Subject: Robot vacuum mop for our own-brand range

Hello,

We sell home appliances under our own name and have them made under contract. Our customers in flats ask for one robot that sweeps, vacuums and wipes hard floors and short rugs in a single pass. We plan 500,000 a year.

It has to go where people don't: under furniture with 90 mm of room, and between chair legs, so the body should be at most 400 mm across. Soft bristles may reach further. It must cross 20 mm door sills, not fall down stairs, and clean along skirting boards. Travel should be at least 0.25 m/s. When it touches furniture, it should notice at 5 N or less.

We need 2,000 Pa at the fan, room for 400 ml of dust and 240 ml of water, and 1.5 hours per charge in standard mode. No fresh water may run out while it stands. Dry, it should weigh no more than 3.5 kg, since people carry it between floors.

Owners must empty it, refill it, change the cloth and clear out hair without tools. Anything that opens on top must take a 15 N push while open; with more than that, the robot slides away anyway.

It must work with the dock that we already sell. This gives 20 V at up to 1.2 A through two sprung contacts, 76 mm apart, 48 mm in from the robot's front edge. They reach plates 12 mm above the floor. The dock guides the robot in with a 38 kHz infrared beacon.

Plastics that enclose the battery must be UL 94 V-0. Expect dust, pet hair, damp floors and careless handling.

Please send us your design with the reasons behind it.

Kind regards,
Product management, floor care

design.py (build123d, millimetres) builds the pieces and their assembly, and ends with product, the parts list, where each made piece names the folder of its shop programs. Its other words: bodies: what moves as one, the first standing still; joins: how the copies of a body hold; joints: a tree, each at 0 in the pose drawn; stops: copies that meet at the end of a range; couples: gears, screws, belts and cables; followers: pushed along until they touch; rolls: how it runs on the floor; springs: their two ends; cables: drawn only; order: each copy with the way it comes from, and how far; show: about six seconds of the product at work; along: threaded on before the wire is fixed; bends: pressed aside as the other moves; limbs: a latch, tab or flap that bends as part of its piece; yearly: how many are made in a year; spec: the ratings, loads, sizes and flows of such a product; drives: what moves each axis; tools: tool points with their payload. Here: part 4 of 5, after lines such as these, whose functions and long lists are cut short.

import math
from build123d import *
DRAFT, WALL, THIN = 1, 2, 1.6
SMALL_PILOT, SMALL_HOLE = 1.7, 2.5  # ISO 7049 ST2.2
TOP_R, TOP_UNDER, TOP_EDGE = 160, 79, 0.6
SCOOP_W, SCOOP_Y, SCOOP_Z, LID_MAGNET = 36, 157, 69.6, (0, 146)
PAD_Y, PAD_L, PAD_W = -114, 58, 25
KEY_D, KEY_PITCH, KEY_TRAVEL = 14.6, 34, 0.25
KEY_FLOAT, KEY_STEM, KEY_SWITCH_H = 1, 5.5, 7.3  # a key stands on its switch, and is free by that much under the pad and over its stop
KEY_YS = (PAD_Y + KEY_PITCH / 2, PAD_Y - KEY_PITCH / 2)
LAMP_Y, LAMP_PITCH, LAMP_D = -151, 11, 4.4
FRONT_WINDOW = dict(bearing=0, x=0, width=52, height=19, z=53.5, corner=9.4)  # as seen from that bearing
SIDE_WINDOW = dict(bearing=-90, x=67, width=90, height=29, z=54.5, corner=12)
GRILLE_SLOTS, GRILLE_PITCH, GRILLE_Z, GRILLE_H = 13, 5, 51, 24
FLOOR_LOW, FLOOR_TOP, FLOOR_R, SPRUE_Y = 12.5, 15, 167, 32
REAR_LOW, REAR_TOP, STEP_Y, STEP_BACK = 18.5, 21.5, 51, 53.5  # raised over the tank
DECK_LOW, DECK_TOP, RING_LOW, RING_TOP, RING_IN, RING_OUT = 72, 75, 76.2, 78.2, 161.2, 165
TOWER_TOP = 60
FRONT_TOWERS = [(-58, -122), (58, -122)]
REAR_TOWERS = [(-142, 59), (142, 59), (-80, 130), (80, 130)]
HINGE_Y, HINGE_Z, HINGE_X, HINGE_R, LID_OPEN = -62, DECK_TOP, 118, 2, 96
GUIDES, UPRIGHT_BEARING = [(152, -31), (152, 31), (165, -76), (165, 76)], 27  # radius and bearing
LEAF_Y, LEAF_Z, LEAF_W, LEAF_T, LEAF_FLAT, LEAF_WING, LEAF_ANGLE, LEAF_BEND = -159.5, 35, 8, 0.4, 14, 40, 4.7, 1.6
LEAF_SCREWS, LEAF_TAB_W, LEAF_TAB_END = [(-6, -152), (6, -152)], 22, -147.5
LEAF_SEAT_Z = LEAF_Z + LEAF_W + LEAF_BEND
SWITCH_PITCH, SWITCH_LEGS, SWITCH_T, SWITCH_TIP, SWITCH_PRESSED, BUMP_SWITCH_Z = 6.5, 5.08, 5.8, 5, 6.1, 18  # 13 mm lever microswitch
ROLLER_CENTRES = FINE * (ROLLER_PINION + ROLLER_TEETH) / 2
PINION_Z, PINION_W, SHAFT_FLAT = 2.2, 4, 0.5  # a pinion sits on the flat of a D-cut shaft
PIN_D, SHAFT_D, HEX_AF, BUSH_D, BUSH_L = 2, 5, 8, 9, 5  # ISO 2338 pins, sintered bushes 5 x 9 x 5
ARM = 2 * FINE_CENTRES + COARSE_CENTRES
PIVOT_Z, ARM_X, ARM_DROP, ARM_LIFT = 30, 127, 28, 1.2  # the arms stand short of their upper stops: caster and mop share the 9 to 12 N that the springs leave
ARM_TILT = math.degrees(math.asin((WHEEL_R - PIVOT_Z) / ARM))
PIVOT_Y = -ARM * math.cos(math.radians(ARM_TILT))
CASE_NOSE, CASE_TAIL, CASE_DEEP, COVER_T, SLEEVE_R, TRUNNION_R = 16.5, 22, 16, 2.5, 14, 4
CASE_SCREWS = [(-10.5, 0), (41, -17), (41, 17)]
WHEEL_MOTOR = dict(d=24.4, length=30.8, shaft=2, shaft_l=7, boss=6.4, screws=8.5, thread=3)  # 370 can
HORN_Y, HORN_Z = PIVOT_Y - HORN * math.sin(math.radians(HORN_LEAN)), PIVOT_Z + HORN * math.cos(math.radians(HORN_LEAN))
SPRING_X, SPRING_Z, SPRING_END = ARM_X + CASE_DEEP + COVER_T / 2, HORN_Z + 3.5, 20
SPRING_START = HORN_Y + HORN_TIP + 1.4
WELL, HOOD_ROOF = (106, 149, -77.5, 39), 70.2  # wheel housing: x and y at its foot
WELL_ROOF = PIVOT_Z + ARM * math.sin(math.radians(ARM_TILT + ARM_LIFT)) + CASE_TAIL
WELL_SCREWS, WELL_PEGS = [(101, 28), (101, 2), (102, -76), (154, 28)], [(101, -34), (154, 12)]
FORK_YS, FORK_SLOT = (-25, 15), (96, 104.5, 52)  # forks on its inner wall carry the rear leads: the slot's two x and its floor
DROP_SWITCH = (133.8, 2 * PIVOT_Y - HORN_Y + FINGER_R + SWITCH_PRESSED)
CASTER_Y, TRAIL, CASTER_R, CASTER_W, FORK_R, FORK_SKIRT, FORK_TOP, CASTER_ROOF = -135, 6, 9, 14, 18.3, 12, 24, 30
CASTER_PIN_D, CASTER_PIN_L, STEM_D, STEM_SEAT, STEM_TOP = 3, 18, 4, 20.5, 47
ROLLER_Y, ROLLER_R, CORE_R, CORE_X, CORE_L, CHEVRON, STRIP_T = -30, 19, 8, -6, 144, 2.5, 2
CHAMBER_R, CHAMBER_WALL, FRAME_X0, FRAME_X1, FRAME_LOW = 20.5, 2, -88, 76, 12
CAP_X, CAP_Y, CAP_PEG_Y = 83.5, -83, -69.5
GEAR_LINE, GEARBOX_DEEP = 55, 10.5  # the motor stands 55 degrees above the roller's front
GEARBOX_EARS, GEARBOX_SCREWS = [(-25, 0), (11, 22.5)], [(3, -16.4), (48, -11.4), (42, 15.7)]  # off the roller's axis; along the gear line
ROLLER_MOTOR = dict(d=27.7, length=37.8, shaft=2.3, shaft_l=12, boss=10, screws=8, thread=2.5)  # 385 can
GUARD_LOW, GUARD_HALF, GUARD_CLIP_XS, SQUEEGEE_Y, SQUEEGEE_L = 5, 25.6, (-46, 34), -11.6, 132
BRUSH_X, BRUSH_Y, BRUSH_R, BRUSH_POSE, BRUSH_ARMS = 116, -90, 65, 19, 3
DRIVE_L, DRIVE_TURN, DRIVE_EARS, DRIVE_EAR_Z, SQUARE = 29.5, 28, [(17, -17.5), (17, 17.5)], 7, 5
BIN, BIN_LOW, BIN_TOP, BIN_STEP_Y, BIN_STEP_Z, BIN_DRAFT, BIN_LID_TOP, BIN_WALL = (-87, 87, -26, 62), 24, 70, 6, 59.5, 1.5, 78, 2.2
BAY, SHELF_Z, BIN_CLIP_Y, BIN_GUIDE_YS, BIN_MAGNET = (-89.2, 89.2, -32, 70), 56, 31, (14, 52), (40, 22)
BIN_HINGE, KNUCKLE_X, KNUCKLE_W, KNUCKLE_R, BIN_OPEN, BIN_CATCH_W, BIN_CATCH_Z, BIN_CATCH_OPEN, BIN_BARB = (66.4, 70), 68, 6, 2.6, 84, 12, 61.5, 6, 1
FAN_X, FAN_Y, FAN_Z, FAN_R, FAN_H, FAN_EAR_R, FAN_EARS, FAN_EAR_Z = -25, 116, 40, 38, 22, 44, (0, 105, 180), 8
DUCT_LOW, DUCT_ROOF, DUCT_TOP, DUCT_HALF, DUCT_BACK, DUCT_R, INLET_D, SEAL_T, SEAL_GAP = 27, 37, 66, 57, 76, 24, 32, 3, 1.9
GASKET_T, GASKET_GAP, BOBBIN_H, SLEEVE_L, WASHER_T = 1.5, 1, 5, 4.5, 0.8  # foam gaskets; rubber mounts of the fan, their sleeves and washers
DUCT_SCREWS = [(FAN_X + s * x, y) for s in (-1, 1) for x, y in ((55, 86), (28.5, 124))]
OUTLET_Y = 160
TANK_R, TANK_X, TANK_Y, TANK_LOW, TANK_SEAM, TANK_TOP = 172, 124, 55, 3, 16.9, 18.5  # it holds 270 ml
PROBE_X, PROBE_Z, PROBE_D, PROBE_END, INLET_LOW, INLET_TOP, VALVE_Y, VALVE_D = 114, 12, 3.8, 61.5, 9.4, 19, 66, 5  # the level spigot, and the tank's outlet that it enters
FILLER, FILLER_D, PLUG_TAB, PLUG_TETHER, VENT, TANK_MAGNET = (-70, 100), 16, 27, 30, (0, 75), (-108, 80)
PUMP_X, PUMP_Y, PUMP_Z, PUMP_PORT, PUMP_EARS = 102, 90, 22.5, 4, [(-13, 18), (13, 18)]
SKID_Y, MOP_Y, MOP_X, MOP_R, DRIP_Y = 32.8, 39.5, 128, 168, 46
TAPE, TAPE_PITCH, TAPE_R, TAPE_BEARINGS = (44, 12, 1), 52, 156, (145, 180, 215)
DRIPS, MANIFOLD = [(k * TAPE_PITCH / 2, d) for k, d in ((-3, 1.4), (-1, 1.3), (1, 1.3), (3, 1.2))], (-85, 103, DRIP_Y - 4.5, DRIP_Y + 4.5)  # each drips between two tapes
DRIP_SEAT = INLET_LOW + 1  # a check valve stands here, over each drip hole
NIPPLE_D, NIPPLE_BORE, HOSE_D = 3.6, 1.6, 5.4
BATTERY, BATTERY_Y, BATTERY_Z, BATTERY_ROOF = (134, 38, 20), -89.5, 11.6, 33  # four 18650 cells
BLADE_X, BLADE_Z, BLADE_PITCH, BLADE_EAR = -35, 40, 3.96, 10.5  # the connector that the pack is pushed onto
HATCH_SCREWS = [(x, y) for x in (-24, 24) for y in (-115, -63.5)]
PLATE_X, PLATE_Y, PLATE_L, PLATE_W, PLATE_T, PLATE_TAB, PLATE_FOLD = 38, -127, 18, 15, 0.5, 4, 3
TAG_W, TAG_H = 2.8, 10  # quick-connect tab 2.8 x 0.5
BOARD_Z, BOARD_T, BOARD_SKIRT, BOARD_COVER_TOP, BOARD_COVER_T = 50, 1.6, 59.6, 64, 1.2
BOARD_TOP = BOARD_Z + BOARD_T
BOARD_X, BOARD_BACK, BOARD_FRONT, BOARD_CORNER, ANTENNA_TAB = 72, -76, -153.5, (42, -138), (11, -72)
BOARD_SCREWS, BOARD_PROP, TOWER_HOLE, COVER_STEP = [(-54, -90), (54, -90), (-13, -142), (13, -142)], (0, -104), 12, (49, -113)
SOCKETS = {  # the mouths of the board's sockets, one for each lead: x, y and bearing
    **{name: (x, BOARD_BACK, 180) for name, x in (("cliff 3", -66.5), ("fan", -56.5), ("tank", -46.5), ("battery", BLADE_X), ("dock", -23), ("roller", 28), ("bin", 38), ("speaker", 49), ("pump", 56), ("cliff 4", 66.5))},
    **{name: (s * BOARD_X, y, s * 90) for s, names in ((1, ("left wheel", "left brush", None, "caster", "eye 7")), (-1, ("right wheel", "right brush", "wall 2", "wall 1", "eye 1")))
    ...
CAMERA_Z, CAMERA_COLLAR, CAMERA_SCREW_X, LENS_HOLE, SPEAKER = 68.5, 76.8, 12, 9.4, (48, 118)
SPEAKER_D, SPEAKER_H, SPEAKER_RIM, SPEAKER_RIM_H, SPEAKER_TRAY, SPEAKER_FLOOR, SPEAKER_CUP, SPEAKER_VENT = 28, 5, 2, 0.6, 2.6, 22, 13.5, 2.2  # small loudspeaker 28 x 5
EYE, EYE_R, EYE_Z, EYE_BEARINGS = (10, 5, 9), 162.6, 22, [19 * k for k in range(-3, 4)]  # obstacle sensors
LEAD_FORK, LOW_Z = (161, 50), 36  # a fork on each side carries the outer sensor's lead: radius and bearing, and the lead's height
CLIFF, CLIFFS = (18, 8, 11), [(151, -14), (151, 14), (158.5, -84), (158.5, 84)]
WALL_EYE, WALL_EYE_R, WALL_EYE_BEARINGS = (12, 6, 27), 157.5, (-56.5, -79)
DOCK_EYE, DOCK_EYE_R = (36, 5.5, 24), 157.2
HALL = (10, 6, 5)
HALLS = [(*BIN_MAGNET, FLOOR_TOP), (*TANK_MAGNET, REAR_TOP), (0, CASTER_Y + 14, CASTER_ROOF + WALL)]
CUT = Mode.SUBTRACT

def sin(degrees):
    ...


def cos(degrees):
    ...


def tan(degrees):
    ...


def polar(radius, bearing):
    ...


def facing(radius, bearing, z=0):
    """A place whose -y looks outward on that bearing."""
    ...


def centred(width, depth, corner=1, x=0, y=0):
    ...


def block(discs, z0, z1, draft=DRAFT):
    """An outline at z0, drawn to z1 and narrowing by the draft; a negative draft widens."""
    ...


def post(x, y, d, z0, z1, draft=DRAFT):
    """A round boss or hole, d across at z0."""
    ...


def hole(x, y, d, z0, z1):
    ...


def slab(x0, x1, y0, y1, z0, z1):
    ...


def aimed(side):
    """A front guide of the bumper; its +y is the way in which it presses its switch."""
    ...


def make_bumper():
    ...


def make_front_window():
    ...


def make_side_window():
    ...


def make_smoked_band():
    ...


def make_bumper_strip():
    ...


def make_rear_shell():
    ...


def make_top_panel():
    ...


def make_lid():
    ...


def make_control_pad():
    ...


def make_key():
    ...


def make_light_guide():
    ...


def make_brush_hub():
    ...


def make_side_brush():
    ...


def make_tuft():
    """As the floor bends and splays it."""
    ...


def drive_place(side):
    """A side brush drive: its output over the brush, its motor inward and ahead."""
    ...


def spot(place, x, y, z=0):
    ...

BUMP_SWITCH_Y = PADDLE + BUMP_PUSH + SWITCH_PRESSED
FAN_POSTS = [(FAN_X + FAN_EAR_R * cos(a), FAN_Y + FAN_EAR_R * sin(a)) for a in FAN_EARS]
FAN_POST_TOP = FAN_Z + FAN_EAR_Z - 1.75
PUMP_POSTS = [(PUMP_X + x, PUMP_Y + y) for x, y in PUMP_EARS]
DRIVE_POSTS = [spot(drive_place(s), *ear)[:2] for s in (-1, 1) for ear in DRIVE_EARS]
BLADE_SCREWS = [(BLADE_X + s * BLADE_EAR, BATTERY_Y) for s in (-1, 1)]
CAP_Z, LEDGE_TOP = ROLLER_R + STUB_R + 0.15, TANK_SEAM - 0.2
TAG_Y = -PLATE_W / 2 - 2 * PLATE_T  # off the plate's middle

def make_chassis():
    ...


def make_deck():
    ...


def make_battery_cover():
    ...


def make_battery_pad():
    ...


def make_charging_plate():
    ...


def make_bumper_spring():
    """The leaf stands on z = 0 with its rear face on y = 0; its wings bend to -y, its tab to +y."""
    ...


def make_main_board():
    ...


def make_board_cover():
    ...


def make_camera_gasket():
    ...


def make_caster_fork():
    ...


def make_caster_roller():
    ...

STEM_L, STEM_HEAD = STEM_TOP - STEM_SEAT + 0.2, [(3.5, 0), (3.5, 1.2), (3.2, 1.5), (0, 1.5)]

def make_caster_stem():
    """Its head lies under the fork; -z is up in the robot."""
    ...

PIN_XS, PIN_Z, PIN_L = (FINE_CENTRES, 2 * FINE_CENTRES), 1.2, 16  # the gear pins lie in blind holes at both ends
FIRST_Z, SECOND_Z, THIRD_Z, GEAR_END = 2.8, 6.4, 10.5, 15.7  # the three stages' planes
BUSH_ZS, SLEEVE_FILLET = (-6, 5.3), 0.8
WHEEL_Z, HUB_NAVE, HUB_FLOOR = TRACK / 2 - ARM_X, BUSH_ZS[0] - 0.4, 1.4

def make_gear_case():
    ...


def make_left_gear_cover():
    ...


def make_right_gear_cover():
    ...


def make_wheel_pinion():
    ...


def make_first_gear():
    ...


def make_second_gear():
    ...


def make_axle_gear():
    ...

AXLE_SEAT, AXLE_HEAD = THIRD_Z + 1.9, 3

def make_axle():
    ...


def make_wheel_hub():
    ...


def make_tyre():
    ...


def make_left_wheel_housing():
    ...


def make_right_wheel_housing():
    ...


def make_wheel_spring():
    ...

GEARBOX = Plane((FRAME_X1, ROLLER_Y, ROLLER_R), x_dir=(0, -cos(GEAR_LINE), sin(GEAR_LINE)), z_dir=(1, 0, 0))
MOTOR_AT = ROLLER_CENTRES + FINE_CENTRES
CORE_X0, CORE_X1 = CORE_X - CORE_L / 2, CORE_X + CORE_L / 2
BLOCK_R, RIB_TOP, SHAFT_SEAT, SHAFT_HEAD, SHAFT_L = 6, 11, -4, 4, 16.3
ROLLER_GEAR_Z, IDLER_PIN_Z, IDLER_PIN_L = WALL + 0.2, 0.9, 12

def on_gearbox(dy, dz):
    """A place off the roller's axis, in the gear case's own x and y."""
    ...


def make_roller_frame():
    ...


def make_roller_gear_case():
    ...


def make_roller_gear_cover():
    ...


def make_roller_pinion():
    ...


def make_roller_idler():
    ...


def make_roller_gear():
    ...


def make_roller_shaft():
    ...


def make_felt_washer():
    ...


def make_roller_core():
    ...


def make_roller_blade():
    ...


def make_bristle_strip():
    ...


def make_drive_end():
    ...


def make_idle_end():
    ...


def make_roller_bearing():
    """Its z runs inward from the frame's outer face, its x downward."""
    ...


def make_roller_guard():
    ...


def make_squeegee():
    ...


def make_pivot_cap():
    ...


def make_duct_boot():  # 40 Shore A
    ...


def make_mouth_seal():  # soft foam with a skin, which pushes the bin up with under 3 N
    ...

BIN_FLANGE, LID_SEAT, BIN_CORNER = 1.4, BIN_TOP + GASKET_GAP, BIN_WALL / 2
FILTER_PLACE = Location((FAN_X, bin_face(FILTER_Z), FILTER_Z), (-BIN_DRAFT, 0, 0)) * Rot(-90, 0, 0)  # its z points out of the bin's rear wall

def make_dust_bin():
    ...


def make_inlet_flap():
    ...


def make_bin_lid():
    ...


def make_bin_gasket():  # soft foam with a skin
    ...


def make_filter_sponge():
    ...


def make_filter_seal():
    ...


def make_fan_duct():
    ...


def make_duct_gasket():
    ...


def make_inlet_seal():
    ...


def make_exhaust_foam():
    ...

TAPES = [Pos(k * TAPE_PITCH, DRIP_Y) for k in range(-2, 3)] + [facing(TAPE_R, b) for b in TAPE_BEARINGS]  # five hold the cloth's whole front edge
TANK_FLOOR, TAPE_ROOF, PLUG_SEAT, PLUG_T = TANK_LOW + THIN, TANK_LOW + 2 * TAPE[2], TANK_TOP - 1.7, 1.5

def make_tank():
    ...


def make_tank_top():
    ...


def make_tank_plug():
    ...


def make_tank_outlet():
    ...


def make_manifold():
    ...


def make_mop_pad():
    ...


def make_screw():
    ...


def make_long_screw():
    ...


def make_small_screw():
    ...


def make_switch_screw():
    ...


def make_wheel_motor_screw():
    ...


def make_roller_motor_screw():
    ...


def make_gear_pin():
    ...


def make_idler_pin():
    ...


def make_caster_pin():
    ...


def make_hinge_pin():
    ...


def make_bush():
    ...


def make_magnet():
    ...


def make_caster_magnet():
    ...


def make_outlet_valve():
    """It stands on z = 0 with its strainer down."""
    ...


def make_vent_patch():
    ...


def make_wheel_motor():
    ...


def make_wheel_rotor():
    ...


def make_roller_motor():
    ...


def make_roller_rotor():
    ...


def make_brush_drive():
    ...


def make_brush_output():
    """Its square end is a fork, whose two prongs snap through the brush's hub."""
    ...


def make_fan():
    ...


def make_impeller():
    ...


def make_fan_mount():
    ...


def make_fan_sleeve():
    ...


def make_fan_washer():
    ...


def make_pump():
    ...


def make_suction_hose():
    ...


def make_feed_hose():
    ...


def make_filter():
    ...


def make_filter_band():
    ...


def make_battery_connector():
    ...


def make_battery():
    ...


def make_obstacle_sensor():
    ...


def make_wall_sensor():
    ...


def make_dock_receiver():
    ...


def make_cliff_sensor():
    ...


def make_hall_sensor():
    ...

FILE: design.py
def make_camera():
    with BuildPart() as camera:
        add([block(centred(2 * CAMERA_SCREW_X + 7, 14), 0, -BOARD_T, 0), slab(-5, 5, -5, 5, 0, 3), hole(0, 0, 8, 3, 10)])
        add([hole(s * CAMERA_SCREW_X, 0, SMALL_HOLE, 0, -2) for s in (-1, 1)] + [post(0, 0, 6, 10, 9.4, 55)], mode=CUT)
    return camera.part


def make_speaker_basket():
    a, b, g = SPEAKER_D / 2 - SPEAKER_RIM - 0.8, SPEAKER_FLOOR / 2, -SPEAKER_RIM_H
    with BuildPart() as basket:
        with BuildSketch(Plane.XZ):  # 0.5 mm sheet, pressed to a tray with a flat rim
            with BuildLine():
                Polyline((0, -SPEAKER_TRAY), (b, -SPEAKER_TRAY), (a, g), (SPEAKER_D / 2, g), (SPEAKER_D / 2, g - 0.5), (a + 0.5, g - 0.5), (b + 0.4, -SPEAKER_TRAY - 0.5), (0, -SPEAKER_TRAY - 0.5), close=True)
            make_face()
        revolve(axis=Axis.Z)
        with PolarLocations((SPEAKER_CUP + SPEAKER_FLOOR) / 4, 6):
            Cylinder(SPEAKER_VENT / 2, 100, mode=Mode.SUBTRACT)
        with Locations((0, 0, -SPEAKER_H)):
            Cylinder(SPEAKER_CUP / 2, SPEAKER_H - SPEAKER_TRAY, align=(Align.CENTER, Align.CENTER, Align.MIN))  # the magnet in its cup
        fillet(basket.edges().group_by(Axis.Z)[0], 0.5)
    return basket.part


def make_speaker_cone():
    a, g, c = SPEAKER_D / 2 - SPEAKER_RIM, -SPEAKER_RIM_H, SPEAKER_CUP * 0.36
    roll, low = 0.07 * SPEAKER_D, -SPEAKER_TRAY + 0.6
    with BuildPart() as cone:
        with BuildSketch(Plane.XZ):  # rim, roll, cone and dome: one curve drawn twice, 0.25 mm apart
            with BuildLine():
                for up in (0, 0.25):
                    Line((a - 0.02, g + up), (a - 0.8, g + up))
                    ThreePointArc((a - 0.8, g + up), (a - 0.8 - roll / 2, g + up + 0.1 * roll), (a - 0.8 - roll, g + up))
                    Line((a - 0.8 - roll, g + up), (c, low + up))
                    ThreePointArc((c, low + up), (c / 2, low + up + 0.19 * c), (0, low + up + 0.25 * c))
                Line((a - 0.02, g), (a - 0.02, g + 0.25))
                Line((0, low + 0.25 * c), (0, low + 0.25 * c + 0.25))
            make_face()
        revolve(axis=Axis.Z)
    return cone.part


def make_speaker_gasket():
    with BuildPart() as gasket:
        Cylinder(SPEAKER_D / 2, SPEAKER_RIM_H, align=(Align.CENTER, Align.CENTER, Align.MAX))
        Cylinder(SPEAKER_D / 2 - SPEAKER_RIM, SPEAKER_RIM_H, align=(Align.CENTER, Align.CENTER, Align.MAX), mode=Mode.SUBTRACT)
    return gasket.part

def make_speaker_terminals():
    wide = (SPEAKER_FLOOR - SPEAKER_CUP) / 2 - 0.6
    with BuildPart() as terminals:
        with Locations((0, -(SPEAKER_FLOOR + SPEAKER_CUP) / 4, -SPEAKER_TRAY - 0.5)):
            Box(SPEAKER_CUP * 0.38, wide, 0.6, align=(Align.CENTER, Align.CENTER, Align.MAX))
        with Locations((-SPEAKER_CUP * 0.1, -(SPEAKER_FLOOR + SPEAKER_CUP) / 4, -SPEAKER_TRAY - 1.1), (SPEAKER_CUP * 0.1, -(SPEAKER_FLOOR + SPEAKER_CUP) / 4, -SPEAKER_TRAY - 1.1)):
            Cylinder(min(wide, SPEAKER_CUP * 0.2) * 0.4, 0.2, align=(Align.CENTER, Align.CENTER, Align.MAX))  # solder
    return terminals.part


LEVER_AT, LEVER_SLOPE, LEVER_SWING = (-5.4, 5.3), 12.5, 10.5


def make_lever_switch():
    """It lies about z = 0 with its two holes on x, its lever toward +y."""
    t = SWITCH_T / 2
    with BuildPart() as switch:
        add([slab(-6.4, 6.4, -1.5, 5, -t, t)] + [slab(x - 0.25, x + 0.25, -5, -1.5, -0.6, 0.6) for x in (-SWITCH_LEGS, 0, SWITCH_LEGS)])
        add([hole(*LEVER_AT, 2, -t, t)])
        add([hole(s * SWITCH_PITCH / 2, 0, PIN_D, -t, t) for s in (-1, 1)] + [hole(*LEVER_AT, 1.26, -1.7, 1.7), slab(LEVER_AT[0], -3, 5, 6.4, -1.7, 1.7)], mode=CUT)
    return switch.part


def make_switch_lever():
    with BuildPart() as lever:
        with Locations(Location((*LEVER_AT, 0), (0, 0, LEVER_SLOPE))):
            Cylinder(0.6, 3.2)
            Box(10.8, 0.3, 3.2, align=(Align.MIN, Align.CENTER, Align.CENTER))
    return lever.part


def make_key_switch():
    with BuildPart() as switch:
        Box(6, 6, 3.5, align=(Align.CENTER, Align.CENTER, Align.MIN))
        add(hole(0, 0, 3.56, 3.5, 1.5 - KEY_TRAVEL), mode=CUT)
    return switch.part


def make_key_plunger():
    with BuildPart() as plunger:
        add([hole(0, 0, 3.5, 1.5, 3.5), post(0, 0, 3.5, 3.5, KEY_SWITCH_H, 3)])
    return plunger.part


def make_hook_tape():
    with BuildPart() as strip:
        Box(*TAPE, align=(Align.CENTER, Align.CENTER, Align.MIN))
    return strip.part


def make_loop_tape():
    return make_hook_tape()


# ---------------------------------------------------------------- places
SIDES = {"left": 1, "right": -1}
FLIP = Rot(180, 0, 0)
ARMS = [Plane((s * ARM_X, PIVOT_Y, PIVOT_Z), x_dir=(0, cos(ARM_TILT), sin(ARM_TILT)), z_dir=(s, 0, 0)).location for s in SIDES.values()]
MOTORS = [arm * Rot(0, 0, 90 - 90 * s) for arm, s in zip(ARMS, SIDES.values())]  # both plugs look up
GEARS = GEARBOX.location
ROLLER = Pos(CORE_X, ROLLER_Y, ROLLER_R)
CASTER = Location((0, CASTER_Y + TRAIL, CASTER_R), (0, 90, 0))
BRUSHES = [Location((s * BRUSH_X, BRUSH_Y, 0), (0, 0, 90 - s * (90 + BRUSH_POSE))) for s in SIDES.values()]
FAN = Pos(FAN_X, FAN_Y, FAN_Z)
VOICE = Location((*SPEAKER, DECK_LOW), (0, 0, 90))
SWITCHES = [aimed(s) * Location((s * SWITCH_TIP, BUMP_SWITCH_Y, BUMP_SWITCH_Z + SWITCH_T / 2), turn) for s, turn in ((1, (0, 0, 180)), (-1, (180, 0, 0)))]
SWITCHES += [Location((s * DROP_SWITCH[0], DROP_SWITCH[1], WELL_ROOF + WALL + SWITCH_T / 2), turn) for s, turn in ((1, (180, 0, 0)), (-1, (0, 0, 180)))]
SWITCH_SCREWS = [Pos(*spot(place, t * SWITCH_PITCH / 2, 0)) * Pos(0, 0, SWITCH_T / 2) for place, t in zip(SWITCHES, (-1, -1, 1, 1))]
SCREWS = {
    "gear case": [GEARS * Pos(*on_gearbox(*ear), WALL) for ear in GEARBOX_EARS],
    "pivot caps": [Pos(s * CAP_X, CAP_Y, CAP_Z + 2.4) for s in SIDES.values()],
    "wheel housings": [Pos(s * x, y, PIVOT_Z + WALL) for s in SIDES.values() for x, y in WELL_SCREWS],
    "brush drives": [Pos(x, y, FLOOR_TOP + DRIVE_EAR_Z + WALL) for x, y in DRIVE_POSTS],
    "duct": [Pos(x, y, DUCT_LOW + 3) for x, y in DUCT_SCREWS],
    "pump": [Pos(x, y, PUMP_Z + 9) for x, y in PUMP_POSTS],
    "leaf": [Pos(x, y, LEAF_SEAT_Z + LEAF_T) for x, y in LEAF_SCREWS],
    "board": [Pos(x, y, BOARD_TOP + 1.5) for x, y in BOARD_SCREWS],
    "deck": [Pos(x, y, TOWER_TOP - WALL) * FLIP for x, y in FRONT_TOWERS + REAR_TOWERS],
    "strip": [Pos(*polar(*g), FLOOR_LOW) * FLIP for g in GUIDES],
    "battery": [Pos(x, y, FLOOR_LOW - 1.3) * FLIP for x, y in HATCH_SCREWS],
}
SMALL_SCREWS = {side: [arm * Pos(x, y, CASE_DEEP + 1.2) for x, y in CASE_SCREWS] for side, arm in zip(SIDES, ARMS)}
SMALL_SCREWS["roller"] = [GEARS * Pos(x, y, GEARBOX_DEEP + 1.8) for x, y in GEARBOX_SCREWS]
SMALL_SCREWS["connector"] = [Pos(x, y, BLADE_Z + 1.5) for x, y in BLADE_SCREWS]
SMALL_SCREWS["camera"] = [Pos(s * CAMERA_SCREW_X, PAD_Y, CAMERA_Z) for s in SIDES.values()]


if __name__ == "__main__":
    (gear_case, wheel_motor, wheel_rotor, wheel_pinion, first_gear, second_gear, axle_gear, axle, wheel_hub, tyre, gear_pin, bush, wheel_spring, wheel_motor_screw) = (
        make_gear_case(), make_wheel_motor(), make_wheel_rotor(), make_wheel_pinion(), make_first_gear(), make_second_gear(), make_axle_gear(), make_axle(), make_wheel_hub(), make_tyre(),
        make_gear_pin(), make_bush(), make_wheel_spring(), make_wheel_motor_screw())
    key, key_switch, key_plunger, lever_switch, switch_lever, plate = make_key(), make_key_switch(), make_key_plunger(), make_lever_switch(), make_switch_lever(), make_charging_plate()
    side_brush, tuft, brush_drive, brush_output, blade, bristles, pivot_cap = make_side_brush(), make_tuft(), make_brush_drive(), make_brush_output(), make_roller_blade(), make_bristle_strip(), make_pivot_cap()
    obstacle, cliff, wall_sensor, hall, magnet, fan_mount, hooks, loops = make_obstacle_sensor(), make_cliff_sensor(), make_wall_sensor(), make_hall_sensor(), make_magnet(), make_fan_mount(), make_hook_tape(), make_loop_tape()
    screw, long_screw, small_screw, tiny_screw, fan_sleeve = make_screw(), make_long_screw(), make_small_screw(), make_switch_screw(), make_fan_sleeve()
    roller_motor_screw, outlet_valve, brush_hub, hinge_pin, fan_washer = make_roller_motor_screw(), make_outlet_valve(), make_brush_hub(), make_hinge_pin(), make_fan_washer()
    assembly = Compound(children=[
        Location() * make_chassis(),  # Chassis-1
        Location() * make_deck(),  # Deck-1
        Location() * make_rear_shell(),  # Rear shell-1
        Location() * make_top_panel(),  # Top panel-1
        Location() * make_lid(),  # Lid-1
        Location() * make_control_pad(),  # Control pad-1
        *[Pos(0, y) * key for y in KEY_YS],  # Key
        Pos(0, LAMP_Y) * make_light_guide(),  # Light guide-1
        Location() * make_bumper(),  # Bumper-1
        Rot(0, 0, FRONT_WINDOW["bearing"]) * make_front_window(),  # Front window-1
        Rot(0, 0, SIDE_WINDOW["bearing"]) * make_side_window(),  # Side window-1
        Location() * make_smoked_band(),  # Smoked band-1
        Location() * make_bumper_strip(),  # Bumper strip-1
        Pos(0, LEAF_Y, LEAF_Z) * make_bumper_spring(),  # Bumper spring-1
        *[place * lever_switch for place in SWITCHES],  # Lever switch
        *[place * switch_lever for place in SWITCHES],  # Switch lever
        *[place * tiny_screw for place in SWITCH_SCREWS],  # Switch screw
        Location() * make_left_wheel_housing(),  # Left wheel housing-1
        Location() * make_right_wheel_housing(),  # Right wheel housing-1
        *[arm * gear_case for arm in ARMS],  # Gear case
        ARMS[0] * make_left_gear_cover(),  # Left gear cover-1
        ARMS[1] * make_right_gear_cover(),  # Right gear cover-1
        *[place * wheel_motor for place in MOTORS],  # Wheel motor
        *[arm * wheel_rotor for arm in ARMS],  # Wheel rotor
        *[arm * Pos(0, s * WHEEL_MOTOR["screws"], WALL) * wheel_motor_screw for arm in ARMS for s in (-1, 1)],  # Wheel motor screw
        *[arm * Pos(0, 0, PINION_Z) * wheel_pinion for arm in ARMS],  # Wheel pinion
        *[arm * Pos(PIN_XS[0], 0, FIRST_Z) * first_gear for arm in ARMS],  # First gear
        *[arm * Pos(PIN_XS[1], 0, SECOND_Z) * second_gear for arm in ARMS],  # Second gear
        *[arm * Pos(ARM, 0, THIRD_Z) * axle_gear for arm in ARMS],  # Axle gear
        *[arm * Pos(x, 0, PIN_Z) * gear_pin for arm in ARMS for x in PIN_XS],  # Gear pin
        *[place * bush for place in [arm * Pos(ARM, 0, z) for arm in ARMS for z in BUSH_ZS] + [GEARS * Pos(0, 0, WALL - BUSH_L)]],  # Bush
        *[arm * Pos(ARM, 0, AXLE_SEAT) * axle for arm in ARMS],  # Axle
        *[arm * Pos(ARM, 0, WHEEL_Z) * wheel_hub for arm in ARMS],  # Wheel hub
        *[arm * Pos(ARM, 0, WHEEL_Z) * tyre for arm in ARMS],  # Tyre
        *[Location((s * SPRING_X, SPRING_START, SPRING_Z), (-90, 0, 0)) * wheel_spring for s in SIDES.values()],  # Wheel spring
        Pos(0, CASTER_Y) * make_caster_fork(),  # Caster fork-1
        Pos(0, CASTER_Y, STEM_TOP - STEM_L) * FLIP * make_caster_stem(),  # Caster stem-1
        CASTER * make_caster_roller(),  # Caster roller-1
        CASTER * Pos(0, 0, 1) * make_caster_magnet(),  # Caster magnet-1
        CASTER * Pos(0, 0, -CASTER_PIN_L / 2) * make_caster_pin(),  # Caster pin-1
        Location() * make_roller_frame(),  # Roller frame-1
        GEARS * make_roller_gear_case(),  # Roller gear case-1
        GEARS * make_roller_gear_cover(),  # Roller gear cover-1
        GEARS * Pos(MOTOR_AT, 0) * make_roller_motor(),  # Roller motor-1
        GEARS * Pos(MOTOR_AT, 0) * make_roller_rotor(),  # Roller rotor-1
        GEARS * Pos(MOTOR_AT, 0, PINION_Z) * make_roller_pinion(),  # Roller pinion-1
        GEARS * Pos(ROLLER_CENTRES, 0, WALL + 0.7) * make_roller_idler(),  # Roller idler-1
        GEARS * Pos(ROLLER_CENTRES, 0, IDLER_PIN_Z) * make_idler_pin(),  # Idler pin-1
        GEARS * Pos(0, 0, ROLLER_GEAR_Z) * make_roller_gear(),  # Roller gear-1
        GEARS * Pos(0, 0, SHAFT_SEAT) * FLIP * make_roller_shaft(),  # Roller shaft-1
        GEARS * Pos(0, 0, SHAFT_SEAT) * make_felt_washer(),  # Felt washer-1
        ROLLER * make_roller_core(),  # Roller core-1
        *[ROLLER * Rot(a, 0, 0) * blade for a in (0, 180)],  # Roller blade
        *[ROLLER * Rot(a, 0, 0) * bristles for a in (90, 270)],  # Bristle strip
        GEARS * Pos(0, 0, CORE_X1 - FRAME_X1) * make_drive_end(),  # Drive end-1
        Location((CORE_X0, ROLLER_Y, ROLLER_R), (0, -90, 0)) * make_idle_end(),  # Idle end-1
        Location((FRAME_X0, ROLLER_Y, ROLLER_R), (0, 90, 0)) * make_roller_bearing(),  # Roller bearing-1
        Location() * make_roller_guard(),  # Roller guard-1
        Pos(CORE_X, SQUEEGEE_Y) * make_squeegee(),  # Squeegee-1
        *[Pos(s * CAP_X, CAP_Y, CAP_Z) * pivot_cap for s in SIDES.values()],  # Pivot cap
        Location() * make_duct_boot(),  # Duct boot-1
        *[drive_place(s) * brush_drive for s in SIDES.values()],  # Brush drive
        *[place * Pos(0, 0, FLOOR_TOP) * brush_output for place in BRUSHES],  # Brush output
        *[place * brush_hub for place in BRUSHES],  # Brush hub
        *[place * side_brush for place in BRUSHES],  # Side brush
        *[place * Rot(0, 0, k * 360 / BRUSH_ARMS) * tuft for place in BRUSHES for k in range(BRUSH_ARMS)],  # Tuft
        *[GEARS * Pos(MOTOR_AT, s * ROLLER_MOTOR["screws"], WALL + 0.5) * roller_motor_screw for s in (-1, 1)],  # Roller motor screw
        Location() * make_dust_bin(),  # Dust bin-1
        Location() * make_bin_lid(),  # Bin lid-1
        *[Location((s * (KNUCKLE_X - KNUCKLE_W + 0.2), *BIN_HINGE), (0, s * 90, 0)) * hinge_pin for s in SIDES.values()],  # Hinge pin
        Location() * make_inlet_flap(),  # Inlet flap-1
        Pos(0, 0, LID_SEAT) * make_bin_gasket(),  # Bin gasket-1
        Pos(0, 0, BIN_STEP_Z) * make_mouth_seal(),  # Mouth seal-1
        FILTER_PLACE * make_filter(),  # Filter-1
        FILTER_PLACE * make_filter_band(),  # Filter band-1
        FILTER_PLACE * Pos(0, 0, -13) * make_filter_sponge(),  # Filter sponge-1
        FILTER_PLACE * Pos(0, 0, SEAL_GAP - SEAL_T) * make_filter_seal(),  # Filter seal-1
        *[Pos(x, y, z) * magnet for x, y, z in ((*BIN_MAGNET, BIN_LOW + BIN_WALL), (*TANK_MAGNET, TANK_TOP - 3.2), (*LID_MAGNET, DECK_TOP - 3.2), (*LID_MAGNET, TOP_UNDER - 3))],  # Magnet
        Location() * make_fan_duct(),  # Fan duct-1
        Pos(0, 0, DUCT_LOW - GASKET_GAP) * make_duct_gasket(),  # Duct gasket-1
        Pos(FAN_X, FAN_Y, DUCT_ROOF) * make_inlet_seal(),  # Inlet seal-1
        FAN * make_fan(),  # Fan-1
        FAN * make_impeller(),  # Impeller-1
        *[Pos(x, y, FAN_POST_TOP) * fan_mount for x, y in FAN_POSTS],  # Fan mount
        *[Pos(x, y, FAN_POST_TOP) * fan_sleeve for x, y in FAN_POSTS],  # Fan sleeve
        *[Pos(x, y, FAN_POST_TOP + SLEEVE_L) * fan_washer for x, y in FAN_POSTS],  # Fan washer
        Location((0, OUTLET_Y, GRILLE_Z), (-90, 0, 0)) * make_exhaust_foam(),  # Exhaust foam-1
        Location() * make_tank(),  # Tank-1
        Location() * make_tank_top(),  # Tank top-1
        Location() * make_tank_plug(),  # Tank plug-1
        Location() * make_tank_outlet(),  # Tank outlet-1
        *[place * outlet_valve for place in [Pos(PROBE_X, VALVE_Y, TANK_FLOOR + 0.8)] + [Pos(x, DRIP_Y, DRIP_SEAT + 5) * FLIP for x, d in DRIPS]],  # Outlet valve
        Pos(*VENT, TANK_TOP - 0.4) * make_vent_patch(),  # Vent patch-1
        *[place * Pos(0, 0, TANK_LOW + TAPE[2]) * hooks for place in TAPES],  # Hook tape
        *[place * Pos(0, 0, TANK_LOW) * loops for place in TAPES],  # Loop tape
        Location() * make_mop_pad(),  # Mop pad-1
        Pos(PUMP_X, PUMP_Y, PUMP_Z) * make_pump(),  # Pump-1
        Location() * make_suction_hose(),  # Suction hose-1
        Location() * make_feed_hose(),  # Feed hose-1
        Location() * make_manifold(),  # Manifold-1
        Pos(0, BATTERY_Y, BATTERY_Z) * make_battery(),  # Battery-1
        Pos(BLADE_X, BATTERY_Y, BLADE_Z) * make_battery_connector(),  # Battery connector-1
        Pos(0, BATTERY_Y, BATTERY_ROOF - 2) * make_battery_pad(),  # Battery pad-1
        Location() * make_battery_cover(),  # Battery cover-1
        *[Pos(s * PLATE_X, PLATE_Y, FLOOR_LOW - PLATE_T) * plate for s in SIDES.values()],  # Charging plate
        Pos(0, 0, BOARD_Z) * make_main_board(),  # Main board-1
        Location() * make_board_cover(),  # Board cover-1
        *[Pos(0, y, BOARD_TOP) * key_switch for y in KEY_YS],  # Key switch
        *[Pos(0, y, BOARD_TOP) * key_plunger for y in KEY_YS],  # Key plunger
        Pos(0, PAD_Y, CAMERA_Z) * make_camera(),  # Camera-1
        Pos(0, PAD_Y, CAMERA_COLLAR) * make_camera_gasket(),  # Camera gasket-1
        VOICE * make_speaker_basket(),  # Speaker basket-1
        VOICE * make_speaker_cone(),  # Speaker cone-1
        VOICE * make_speaker_gasket(),  # Speaker gasket-1
        VOICE * make_speaker_terminals(),  # Speaker terminals-1
        *[facing(EYE_R, b, EYE_Z) * obstacle for b in EYE_BEARINGS],  # Obstacle sensor
        *[facing(*c, FLOOR_TOP) * cliff for c in CLIFFS],  # Cliff sensor
        *[facing(WALL_EYE_R, b, DECK_LOW - WALL_EYE[2]) * wall_sensor for b in WALL_EYE_BEARINGS],  # Wall sensor
        facing(DOCK_EYE_R, 0, DECK_LOW - DOCK_EYE[2]) * make_dock_receiver(),  # Dock receiver-1
        *[Pos(*place) * hall for place in HALLS],  # Hall sensor
        *[place * screw for group in SCREWS.values() for place in group],  # Screw
        *[place * small_screw for group in SMALL_SCREWS.values() for place in group],  # Small screw
        *[Pos(x, y, FAN_POST_TOP + SLEEVE_L + WASHER_T) * long_screw for x, y in FAN_POSTS],  # Long screw
    ])


# ---------------------------------------------------------------- cables
# Supply: the pack gives 14.4 V, 2.4 A rated and 5.4 A at peak, through its blade connector, a 6.3 A fuse and the main switch, a MOSFET.
# A key turns that switch on, as does the motion controller when the dock wakes it, and the controller holds it; once it lets go, the pack feeds only the charger's divider and leakage, 40 uA.
# The dock's plates bring 20 V to a BQ24650, which charges at 1 A to 16.8 V and watches the pack's thermistor by itself, ahead of the main switch.
# From pack or dock, a step-down converter makes 5 V, 2 A (pump, amplifier), and a regulator 3.3 V, 0.6 A (controllers, camera, sensors); together they take 0.3 A.
# Wheel motors, 1.1 A at stall: a DRV8870 bridge each, which limits them to 0.77 A; two wires feed each, a three-core lead serves its encoder, and two wires the drop switch.
# Roller motor, 3.5 A at stall: a third DRV8870, which limits it to 1.5 A, on two wires.
# Side brush drives, 0.3 A at stall, and pump, 0.2 A: a low-side MOSFET and a diode each, on two wires; a shunt tells the controller when a brush jams.
# Fan, 1.5 A: its own driver, on two wires and a two-core lead (speed command and signal). Speaker: class D amplifier. Camera: flex to the vision module.
# Obstacle sensors (through a multiplexer), cliff, wall, bumper and Hall sensors and the keys: inputs of the motion controller; dock receiver: inputs of the vision module.
# Each unit comes with its lead and keyed plug, and has its own socket. There are no brakes and no stop button: a key or a dropped wheel makes the controller turn all drivers off.
WIRE_Z, UNDER_BOARD, OVER_WELL, OVER_HOSES, BEHIND_BOARD = BOARD_TOP + 2.4, BLADE_Z + 4.7, 68.3, 65, BOARD_BACK + 5
RED_WIRE, BLACK_WIRE, YELLOW_WIRE = "#c0281e plastic", "#16181a plastic", "#e0b020 plastic"


def lead(d, finish, *corners, end_on="chassis"):
    """A cable through these corners, each rounded to a little over three diameters."""
    points = [Vector(corner) for corner in corners]
    ways = [(b - a).normalized() for a, b in zip(points, points[1:])]
    through = [(points[0], ways[0])]
    for corner, before, after in zip(points[1:], ways, ways[1:]):
        reach = 3.3 * d * tan(before.get_angle(after) / 2)
        through += [(corner - before * reach, before), (corner + after * reach, after)]
    rounded = lambda vector: [round(v, 2) for v in vector]
    return {"d": d, "finish": finish, "through": [["chassis", rounded(p), rounded(way)] for p, way in through] + [[end_on, rounded(points[-1]), rounded(ways[-1])]]}


def plugged(name, out, aside=0, up=0, inside=0):
    """The first two corners of a cable: in its socket, and so far out of the mouth."""
    x, y, bearing = SOCKETS[name]
    place = Location((x, y, WIRE_Z + up), (0, 0, bearing))
    return spot(place, aside, inside), spot(place, aside, -out)


def twin(d, route, end_on="chassis"):
    """A red and a black wire; route gives the corners for side 1 and side -1."""
    return [lead(d, finish, *route(t), end_on=end_on) for t, finish in ((1, RED_WIRE), (-1, BLACK_WIRE))]


def down_to(x, y, z, height=LOW_Z):
    return (x, y, height), (x, y, z)


def channel(name, lane, out, up=0, aside=0):
    """From a rear socket, behind the board and so far up, then through the forks of a wheel housing; lane counts from their outer side."""
    mouth, corner = plugged(name, out, aside)
    s = math.copysign(1, mouth[0])
    x, behind = s * (FORK_SLOT[1] - 0.8 - 1.35 * lane), corner[1]
    way = [(corner[0] + s * 8, behind, WIRE_Z + up), (x, behind, WIRE_Z + up), (x, BAY[2], WIRE_Z)] if up else [(x, behind, WIRE_Z)]
    return [mouth, corner, *way, (x, FORK_YS[1] + 5, WIRE_Z)]


def straight_on(corners, y, z):
    return *corners, (corners[-1][0], y, z)


def speaker_terminal(t):
    return spot(VOICE, -t * SPEAKER_CUP / 10, -(SPEAKER_FLOOR + SPEAKER_CUP) / 4, -SPEAKER_TRAY - 1.8)


def roller_terminal(t):
    return spot(GEARS, MOTOR_AT + 9 * t, 0, -ROLLER_MOTOR["length"] - 5)


def wall_side(bearing, off, z):
    return spot(facing(WALL_EYE_R, bearing), WALL_EYE[0] / 2 + off, 0, z)


def on_eye(bearing, height=LOW_Z + 4):
    return down_to(*polar(EYE_R, bearing), EYE_Z + EYE[2], height)


CABLES = [
    *[lead(d, finish, *plugged("battery", 8, t * BLADE_PITCH, 2, 7), (BLADE_X - t * BLADE_PITCH, BEHIND_BOARD + 3, BLADE_Z + 3.5), (BLADE_X - t * BLADE_PITCH, BATTERY_Y + 1.5, BLADE_Z + 3.5))
      for t, d, finish in ((-1, 1.8, RED_WIRE), (0, 1.2, YELLOW_WIRE), (1, 1.8, BLACK_WIRE))],
    *twin(1.4, lambda t: (*plugged("dock", 7, -2 * t), (SOCKETS["dock"][0] + 2 * t, BEHIND_BOARD + 2, UNDER_BOARD), (SOCKETS["dock"][0] + t, BATTERY_Y - 8, UNDER_BOARD),
                          *down_to(t * PLATE_X, PLATE_Y + TAG_Y + PLATE_T / 2, FLOOR_LOW - PLATE_T + TAG_H, UNDER_BOARD))),  # each ends in a receptacle on its plate's tag
    *twin(1.4, lambda t: (*plugged("roller", 9, -t), (SOCKETS["roller"][0] - 4, *roller_terminal(t)[1:]), roller_terminal(t)), "roller frame"),
    *[lead(1.3, finish, *straight_on(channel("fan", 2 + t, 9.4 + 1.4 * t, aside=-1.4 * t), DUCT_BACK + 10 - 1.4 * t, 62), (FAN_X + 16.5 + 1.4 * t, DUCT_BACK + 10 - 1.4 * t, 68), (FAN_X + 16.5 + 1.4 * t, FAN_Y - 12, 68))
      for t, finish in ((1, RED_WIRE), (0, BLACK_WIRE), (-1, YELLOW_WIRE))],
    lead(1.3, YELLOW_WIRE, *straight_on(channel("tank", 4.5, 13), STEP_Y, 42), *down_to(*TANK_MAGNET, REAR_TOP + HALL[2], 42)),
    lead(1.3, YELLOW_WIRE, *channel("bin", 5, 4.6, 8.5), *down_to(BAY[1] + 6, BIN_CLIP_Y, 17.5, WIRE_Z), (BIN_MAGNET[0] + 24, BIN_CLIP_Y, 17.5), (BIN_MAGNET[0] + 15, BIN_MAGNET[1], 19), (BIN_MAGNET[0] + HALL[0] / 2, BIN_MAGNET[1], 19)),
    *twin(1.1, lambda t: (*straight_on(channel("pump", 1.5 + t / 2, 4.6, 2.5 + 0.6 * t, 0.6 * t), WELL[3], OVER_HOSES), *down_to(PUMP_X - t * 4, PUMP_Y + 34.3, PUMP_Z + 9.5, OVER_HOSES))),
    *twin(1, lambda t: (*straight_on(straight_on(channel("speaker", 3.5 + t / 2, 4.6, 5.5 + 0.6 * t, 0.6 * t), WELL[3], OVER_HOSES + 2), DUCT_BACK + 6 - t, OVER_HOSES + 2),  # its loop lets the deck lift 70 mm
                          *down_to(BAY[1] - 4, DUCT_BACK + 6 - t, 30 + t, OVER_HOSES + 2), (SPEAKER[0] + 24, speaker_terminal(t)[1], 30 + t), (SPEAKER[0] + 24, *speaker_terminal(t)[1:]), speaker_terminal(t))),
    lead(0.3, "#c98a2b plastic", *plugged("camera", 9, 0, -1.5), *[(x, PAD_Y, CAMERA_Z - BOARD_T / 2) for x in (SOCKETS["camera"][0] + 9, CAMERA_SCREW_X + 3.5)]),
    lead(1.4, BLACK_WIRE, *plugged("beacon", 5), (DOCK_EYE[0] / 2, BOARD_FRONT - 5, WIRE_Z)),
    lead(1.2, YELLOW_WIRE, *plugged("caster", 8), (BOARD_X + 8, SOCKETS["caster"][1], 42), (FRONT_TOWERS[1][0], FRONT_TOWERS[1][1] + 9, 42), *down_to(*HALLS[2][:2], HALLS[2][2] + HALL[2], 42)),
    lead(1.2, YELLOW_WIRE, *plugged("eye 4", 4.5), (SOCKETS["eye 4"][0], BOARD_FRONT - 4.5, 32), *[(x, -EYE_R, EYE_Z + 6) for x in (-EYE[0] - 2, -EYE[0] / 2)]),
    lead(1.2, YELLOW_WIRE, *plugged("wall 1", 20), *[wall_side(WALL_EYE_BEARINGS[0], off, WIRE_Z) for off in (14, 0)]),
    lead(1.2, YELLOW_WIRE, *plugged("wall 2", 5), (-WELL[0] + 6, SOCKETS["wall 2"][1], 62), (-HINGE_X, WELL[2] + 2.5, 62), (-SPRING_X - 2, WELL[2] + 2.5, 62), (-WELL[1] - 3.5, HORN_Y, 62), wall_side(WALL_EYE_BEARINGS[1], 0, 62)),
]

for n, (side, s) in enumerate(SIDES.items()):
    motor_plug, cliff_at = spot(MOTORS[n], 0, 10.6, -WHEEL_MOTOR["length"] - 3.8), [polar(r, s * b) for r, b in CLIFFS[1::2]]
    inner, middle, outer = (f"eye {4 + s * k}" for k in (1, 2, 3))
    below = lambda name, out, z, aside=0: (*plugged(name, out, aside), plugged(name, out, aside, z - WIRE_Z)[1])
    CABLES += [
        *[lead(d, finish, *plugged(f"{side} wheel", 22 - t, s * t), (motor_plug[0] + s * (1 - t), PIVOT_Y - 16, 66), (motor_plug[0] - s * t / 2, motor_plug[1] - t, 64), (motor_plug[0], motor_plug[1] - t, motor_plug[2]),
               end_on=f"{side} arm") for t, d, finish in ((1.6, 1.2, RED_WIRE), (0, 1.8, YELLOW_WIRE), (-1.6, 1.2, BLACK_WIRE))],
        *twin(1, lambda t: (*plugged(f"{side} wheel", 30, -s * (4 + t * 0.6)), (s * (WELL[0] + 6), WELL[2] + 2, OVER_WELL + t * 0.6), (s * DROP_SWITCH[0], WELL[2] + 6, OVER_WELL + t * 0.6),
                            *down_to(s * (DROP_SWITCH[0] + (t > 0) * SWITCH_LEGS), DROP_SWITCH[1] + 4, WELL_ROOF + WALL + 3.5, OVER_WELL))),
        *twin(1.1, lambda t: (*plugged(f"{side} brush", 5, s * t * 0.6), spot(drive_place(s), DRIVE_L, t * s * -8, 36.1))),
        *twin(0.8, lambda t: (*below(f"{side} bump", 6, LOW_Z + 4, -s * t * 0.5), *down_to(*spot(SWITCHES[n], t * SWITCH_LEGS, -4)[:2], BUMP_SWITCH_Z + 3.5))),
        lead(1.2, YELLOW_WIRE, *below(f"cliff {2 - n}", 4.5, 46), *down_to(*cliff_at[0], FLOOR_TOP + CLIFF[2])),
        lead(1.2, YELLOW_WIRE, *straight_on(channel(f"cliff {4 - n}", 0, 4.6), WELL[3] - 4.5, 62), (cliff_at[1][0], WELL[3] - 4.5, 62), *down_to(*cliff_at[1], FLOOR_TOP + CLIFF[2], 42)),
        lead(1.2, YELLOW_WIRE, *below(inner, 4.5, EYE_Z + EYE[2])),
        lead(1.2, YELLOW_WIRE, *plugged(middle, 6), *on_eye(s * EYE_BEARINGS[5])),
        lead(1.2, YELLOW_WIRE, *plugged(outer, 8), *[spot(facing(LEAD_FORK[0], s * LEAD_FORK[1]), s * along, 0, LOW_Z) for along in (-8, 4)], *on_eye(s * EYE_BEARINGS[6], LOW_Z)),
    ]

# ---------------------------------------------------------------- the product
UP, DOWN, X, Z = [0, 0, 1], [0, 0, -1], [1, 0, 0], [0, 0, 1]
WHITE, BLACK, GREY, ORANGE, NATURAL, DARK = "#e9eeee plastic", "#16181a plastic", "#9aa0a3 plastic", "#f0561e plastic", "#f2efe6 plastic", "#33393a plastic"


def made(material, finish, **more):
    return dict(material=material, finish=finish, **more)


def bought(name, material, finish, grams, **more):
    return dict(bought=name, material=material, finish=finish, grams=grams, **more)


def tapped(d, pitch, z0, z1, ys=(0,)):
    return [{"male": False, "d": d, "pitch": pitch, "from": [0, y, z0], "to": [0, y, z1]} for y in ys]


def each(piece, *numbers):
    return [f"{piece}-{n}" for n in numbers]


def upto(piece, count):
    return each(piece, *range(1, count + 1))


def screws(group, table=SCREWS, piece="Screw"):
    before = sum(len(table[g]) for g in list(table)[:list(table).index(group)])
    return each(piece, *range(before + 1, before + 1 + len(table[group])))


def small_screws(group):
    return screws(group, SMALL_SCREWS, "Small screw")


def put(copies, way=None, travel=40, **more):
    step = {"put": [copies] if isinstance(copies, str) else copies, **more}
    return {**step, "from": way, "travel": travel} if way else step


def group(name, steps, way=None, travel=40, **more):
    return [{"group": name, "steps": steps}, put("@" + name, way, travel, **more)]


def hinge(name, on, at, axis, **more):
    return {"name": name, "type": "hinge", "on": on, "moves": name, "at": list(at), "axis": list(axis), **more}


def joined(kind, base, copies):
    return [[copy, base, kind] for copy in copies]


WHEEL_MOTOR_NAME = "brushed DC motor 370 with Hall encoder, carbon brushes, D-cut shaft, 14.4 V 5 W, 6800 rpm, stall 0.022 N m"
ROLLER_MOTOR_NAME = "brushed DC motor 385, carbon brushes, D-cut shaft, 14.4 V 10 W, 9500 rpm, stall 0.05 N m, with lead and plug"
BRUSH_DRIVE_NAME = "side brush gear motor 14.4 V 1 W, 50:1 spur gearbox, 160 rpm, forked square snap shaft, with lead and plug"
FAN_NAME = "brushless DC motor with impeller, scroll and driver (76 mm blower), 14.4 V 22 W, 18000 rpm, 2200 Pa"
SWITCH_NAME = "subminiature microswitch with lever, 13 x 6, 3 A, with lead and plug"
KEY_NAME = "tactile switch 6 x 6 x 7.3, round plunger, 1.6 N"
SPEAKER_NAME = "small loudspeaker 28 x 5, 8 ohm, 0.5 W, with lead and plug"
TAPE_NAME = "hook-and-loop tape 44 x 12, 2 thick when closed"
PIECES = {
    "Chassis": made("PC-ABS V0", WHITE), "Deck": made("PC-ABS", "#566064 plastic"), "Rear shell": made("PC-ABS", WHITE), "Top panel": made("PC-ABS", WHITE), "Lid": made("PC-ABS", WHITE),
    "Control pad": made("PC", DARK), "Key": made("PC", DARK), "Light guide": made("PC", DARK),
    "Bumper": made("PC-ABS", WHITE), "Front window": made("PC", BLACK), "Side window": made("PC", BLACK), "Smoked band": made("PC", "#5d6c72 plastic"), "Bumper strip": made("PC-ABS", "#cfd8d8 plastic"),
    "Bumper spring": made("stainless spring steel 301", "stainless steel", flexible=True),
    "Left wheel housing": made("PC-ABS", WHITE), "Right wheel housing": made("PC-ABS", WHITE), "Gear case": made("PC-ABS", GREY), "Left gear cover": made("PA6-GF30", GREY), "Right gear cover": made("PA6-GF30", GREY),
    "Wheel pinion": made("acetal (POM)", NATURAL), "First gear": made("PA6", NATURAL), "Second gear": made("acetal (POM)", NATURAL), "Axle gear": made("PA6", NATURAL),
    "Axle": made("cold-heading steel C10C", "zinc steel"), "Wheel hub": made("ABS", DARK), "Tyre": made("TPU", "black rubber"), "Wheel spring": made("stainless steel 304", "stainless steel"),
    "Caster fork": made("acetal (POM)", GREY), "Caster stem": made("cold-heading steel C10C", "zinc steel"), "Caster roller": made("PA6", BLACK),
    "Roller frame": made("PC-ABS", GREY), "Roller gear case": made("ABS", BLACK), "Roller gear cover": made("acetal (POM)", BLACK),
    "Roller pinion": made("acetal (POM)", NATURAL), "Roller idler": made("PA6", NATURAL), "Roller gear": made("acetal (POM)", NATURAL), "Roller shaft": made("cold-heading steel C10C", "zinc steel"),
    "Felt washer": made("felt", "grey felt"), "Roller core": made("PA6", ORANGE), "Roller blade": made("TPU", "#f0561e rubber"), "Drive end": made("PA6", DARK), "Idle end": made("PA6", DARK),
    "Roller bearing": made("acetal (POM)", DARK), "Roller guard": made("PC-ABS", GREY), "Squeegee": made("silicone", "grey rubber"), "Pivot cap": made("acetal (POM)", NATURAL), "Duct boot": made("rubber EPDM", "black rubber"),
    "Brush hub": made("ABS", BLACK), "Side brush": made("TPU", "black rubber"), "Inlet flap": made("rubber EPDM", "black rubber"), "Tank outlet": made("silicone", "grey rubber"),
    "Dust bin": made("PC", "clear"), "Bin lid": made("PC", "clear"), "Bin gasket": made("foam", "grey foam"), "Mouth seal": made("foam", "grey foam"), "Filter sponge": made("foam", "black foam"), "Filter seal": made("foam", "black foam"),
    "Fan duct": made("PC-ABS", DARK), "Duct gasket": made("foam", "black foam"), "Inlet seal": made("foam", "black foam"), "Exhaust foam": made("foam", "black foam"),
    "Tank": made("PC-ABS", "#5d6c72 plastic"), "Tank top": made("PC-ABS", "#5d6c72 plastic"), "Tank plug": made("silicone", "#f0561e rubber"), "Mop pad": made("fabric", "light grey fabric"), "Manifold": made("PC-ABS", WHITE),
    "Battery pad": made("foam", "black foam"), "Battery cover": made("PC-ABS V0", WHITE), "Charging plate": made("brass C260", "nickel", set=True),
    "Main board": made("FR4", "green"), "Board cover": made("PP", "#d5dbe2 plastic"), "Camera gasket": made("foam", "black foam"),
}
for name, piece in PIECES.items():
    piece["folder"] = name.lower().replace(" ", "_")
PIECES |= {
    "Wheel motor": bought(WHEEL_MOTOR_NAME, "steel", "zinc steel", 55, threads=tapped(3, 0.5, 0, -3.6, (-WHEEL_MOTOR["screws"], WHEEL_MOTOR["screws"]))),
    "Wheel rotor": bought(WHEEL_MOTOR_NAME, "steel", "blackened steel", 3.5),
    "Roller motor": bought(ROLLER_MOTOR_NAME, "steel", "zinc steel", 75, threads=tapped(2.5, 0.45, 0, -3.6, (-ROLLER_MOTOR["screws"], ROLLER_MOTOR["screws"]))),
    "Roller rotor": bought(ROLLER_MOTOR_NAME, "steel", "steel", 1.5),
    "Brush drive": bought(BRUSH_DRIVE_NAME, "ABS", DARK, 42), "Brush output": bought(BRUSH_DRIVE_NAME, "acetal (POM)", NATURAL, 3),
    "Fan": bought(FAN_NAME, "PBT-GF30", BLACK, 125), "Impeller": bought(FAN_NAME, "PBT-GF30", BLACK, 35),
    "Fan mount": bought("anti-vibration grommet 8.4 x 5, bore 4", "rubber", "black rubber", 0.2), "Fan sleeve": bought("spacer sleeve 4 x 3.1 x 4.5", "brass", "brass", 0.2),
    "Fan washer": bought("large washer ISO7093 M3, 9 x 0.8, zinc steel", "mild steel", "zinc steel", 0.35),
    "Outlet valve": bought("check valve insert 5 x 5 with strainer, opens at 4 kPa", "PP", NATURAL, 0.1), "Vent patch": bought("self-adhesive vent 11 x 0.3, a membrane on a polyester ring, holds 50 kPa of water", "polyester", "white", 0.02),
    "Pump": bought("miniature diaphragm water pump 5 V 0.8 W, 60 ml/min against 10 kPa, with lead and plug", "PP", NATURAL, 22),
    "Suction hose": bought("silicone hose 3 x 5, 95 long", "silicone", "clear", 1.4, tube=HOSE_D), "Feed hose": bought("silicone hose 3 x 5, 95 long", "silicone", "clear", 1.4, tube=HOSE_D),
    "Filter": bought("pleated washable E11 air filter cartridge 100 x 30 x 12", "ABS", "white", 14), "Filter band": bought("self-adhesive foam tape 2.2 x 1.5, 260 long", "foam", "black foam", 0.1),
    "Battery": bought("lithium-ion battery pack 4S1P 18650, 14.4 V 2600 mAh, with protection board, thermistor and keyed end cap", "PVC", ORANGE, 200),
    "Battery connector": bought("three-pole blade connector for battery packs, pitch 3.96, 10 A, with lead and plug", "pbt", BLACK, 1.5),
    "Lever switch": bought(SWITCH_NAME, "pbt", BLACK, 0.5), "Switch lever": bought(SWITCH_NAME, "stainless steel 301", "stainless steel", 0.1),
    "Key switch": bought(KEY_NAME, "pa6", BLACK, 0.25), "Key plunger": bought(KEY_NAME, "pom", GREY, 0.06),
    "Camera": bought("camera module 166 degree wide-angle, 3.3 V 0.2 W, with flex", "FR4", BLACK, 4),
    "Speaker basket": bought(SPEAKER_NAME, "zinc steel", "zinc steel", 5.2), "Speaker cone": bought(SPEAKER_NAME, "paper or polyester film", "black", 0.16, flexible=True),
    "Speaker gasket": bought(SPEAKER_NAME, "grey board", "grey", 0.08), "Speaker terminals": bought(SPEAKER_NAME, "epoxy board with solder pads", "green", 0.03),
    "Obstacle sensor": bought("infrared reflective obstacle sensor 3.3 V, with lead and plug", "PC", BLACK, 1.5), "Cliff sensor": bought("infrared reflective cliff sensor 3.3 V, with lead and plug", "PC", BLACK, 3),
    "Wall sensor": bought("infrared distance sensor 3.3 V, with lead and plug", "PC", BLACK, 3), "Dock receiver": bought("infrared receiver module, four 38 kHz sensors, 3.3 V, with lead and plug", "PC", BLACK, 7),
    "Hall sensor": bought("Hall switch sensor 3.3 V, 1 mT, with lead and plug", "pbt", BLACK, 0.8),
    "Magnet": {"bought": "MAGNET 6x3"}, "Caster magnet": bought("ring magnet 12 x 6 x 2, magnetised across, neodymium", "neodymium", "nickel", 1.27),
    "Tuft": bought("nylon bristle tuft, 0.15 mm filament", "nylon bristles", BLACK, 0.3), "Bristle strip": bought("nylon strip brush 2 x 11", "nylon bristles", BLACK, 2.5),
    "Hook tape": bought(TAPE_NAME, "fabric", "grey fabric", 0.2), "Loop tape": bought(TAPE_NAME, "fabric", "grey fabric", 0.2),
    "Bush": bought("sintered bronze bush 5 x 9 x 5", "sintered bronze SINT-A50, oil-soaked", "bronze, brass-coloured", 1.45),
    "Gear pin": {"bought": "ISO2338 2x16"}, "Idler pin": {"bought": "ISO2338 2x12"}, "Hinge pin": {"bought": "ISO2338 2x12"}, "Caster pin": {"bought": "ISO2338 3x18"},
    "Screw": {"bought": "TAPPING 2.9x9.5"}, "Long screw": {"bought": "TAPPING 2.9x13"}, "Small screw": {"bought": "TAPPING 2.2x6.5"}, "Switch screw": {"bought": "TAPPING 1.6x10"},
    "Wheel motor screw": {"bought": "ISO7045 M3x5"}, "Roller motor screw": {"bought": "ISO7045 M2.5x5"},  # each has a nylon locking patch
}

# The bin, tank, guard and roller unclip by hand; they are listed with the bodies that carry them at work
BODIES = {
    "chassis": ["Chassis-1"], "lid": ["Lid-1", "Magnet-4"], "bin lid": ["Bin lid-1", "Bin gasket-1"],
    "bumper": ["Bumper-1", "Front window-1", "Side window-1", "Smoked band-1", "Bumper strip-1", *screws("strip")],
    "caster swivel": ["Caster fork-1", "Caster pin-1"], "caster roller": ["Caster roller-1", "Caster magnet-1"],
    "roller frame": ["Roller frame-1", "Roller gear case-1", "Roller gear cover-1", "Roller motor-1", "Idler pin-1", "Bush-5", "Roller bearing-1", "Roller guard-1", "Squeegee-1", "Felt washer-1",
                     *upto("Roller motor screw", 2), *screws("gear case"), *small_screws("roller")],
    "roller": ["Roller core-1", *upto("Roller blade", 2), *upto("Bristle strip", 2), "Drive end-1", "Idle end-1", "Roller shaft-1", "Roller gear-1"],
    "roller idler": ["Roller idler-1"], "roller rotor": ["Roller rotor-1", "Roller pinion-1"], "fan": ["Impeller-1"],
}
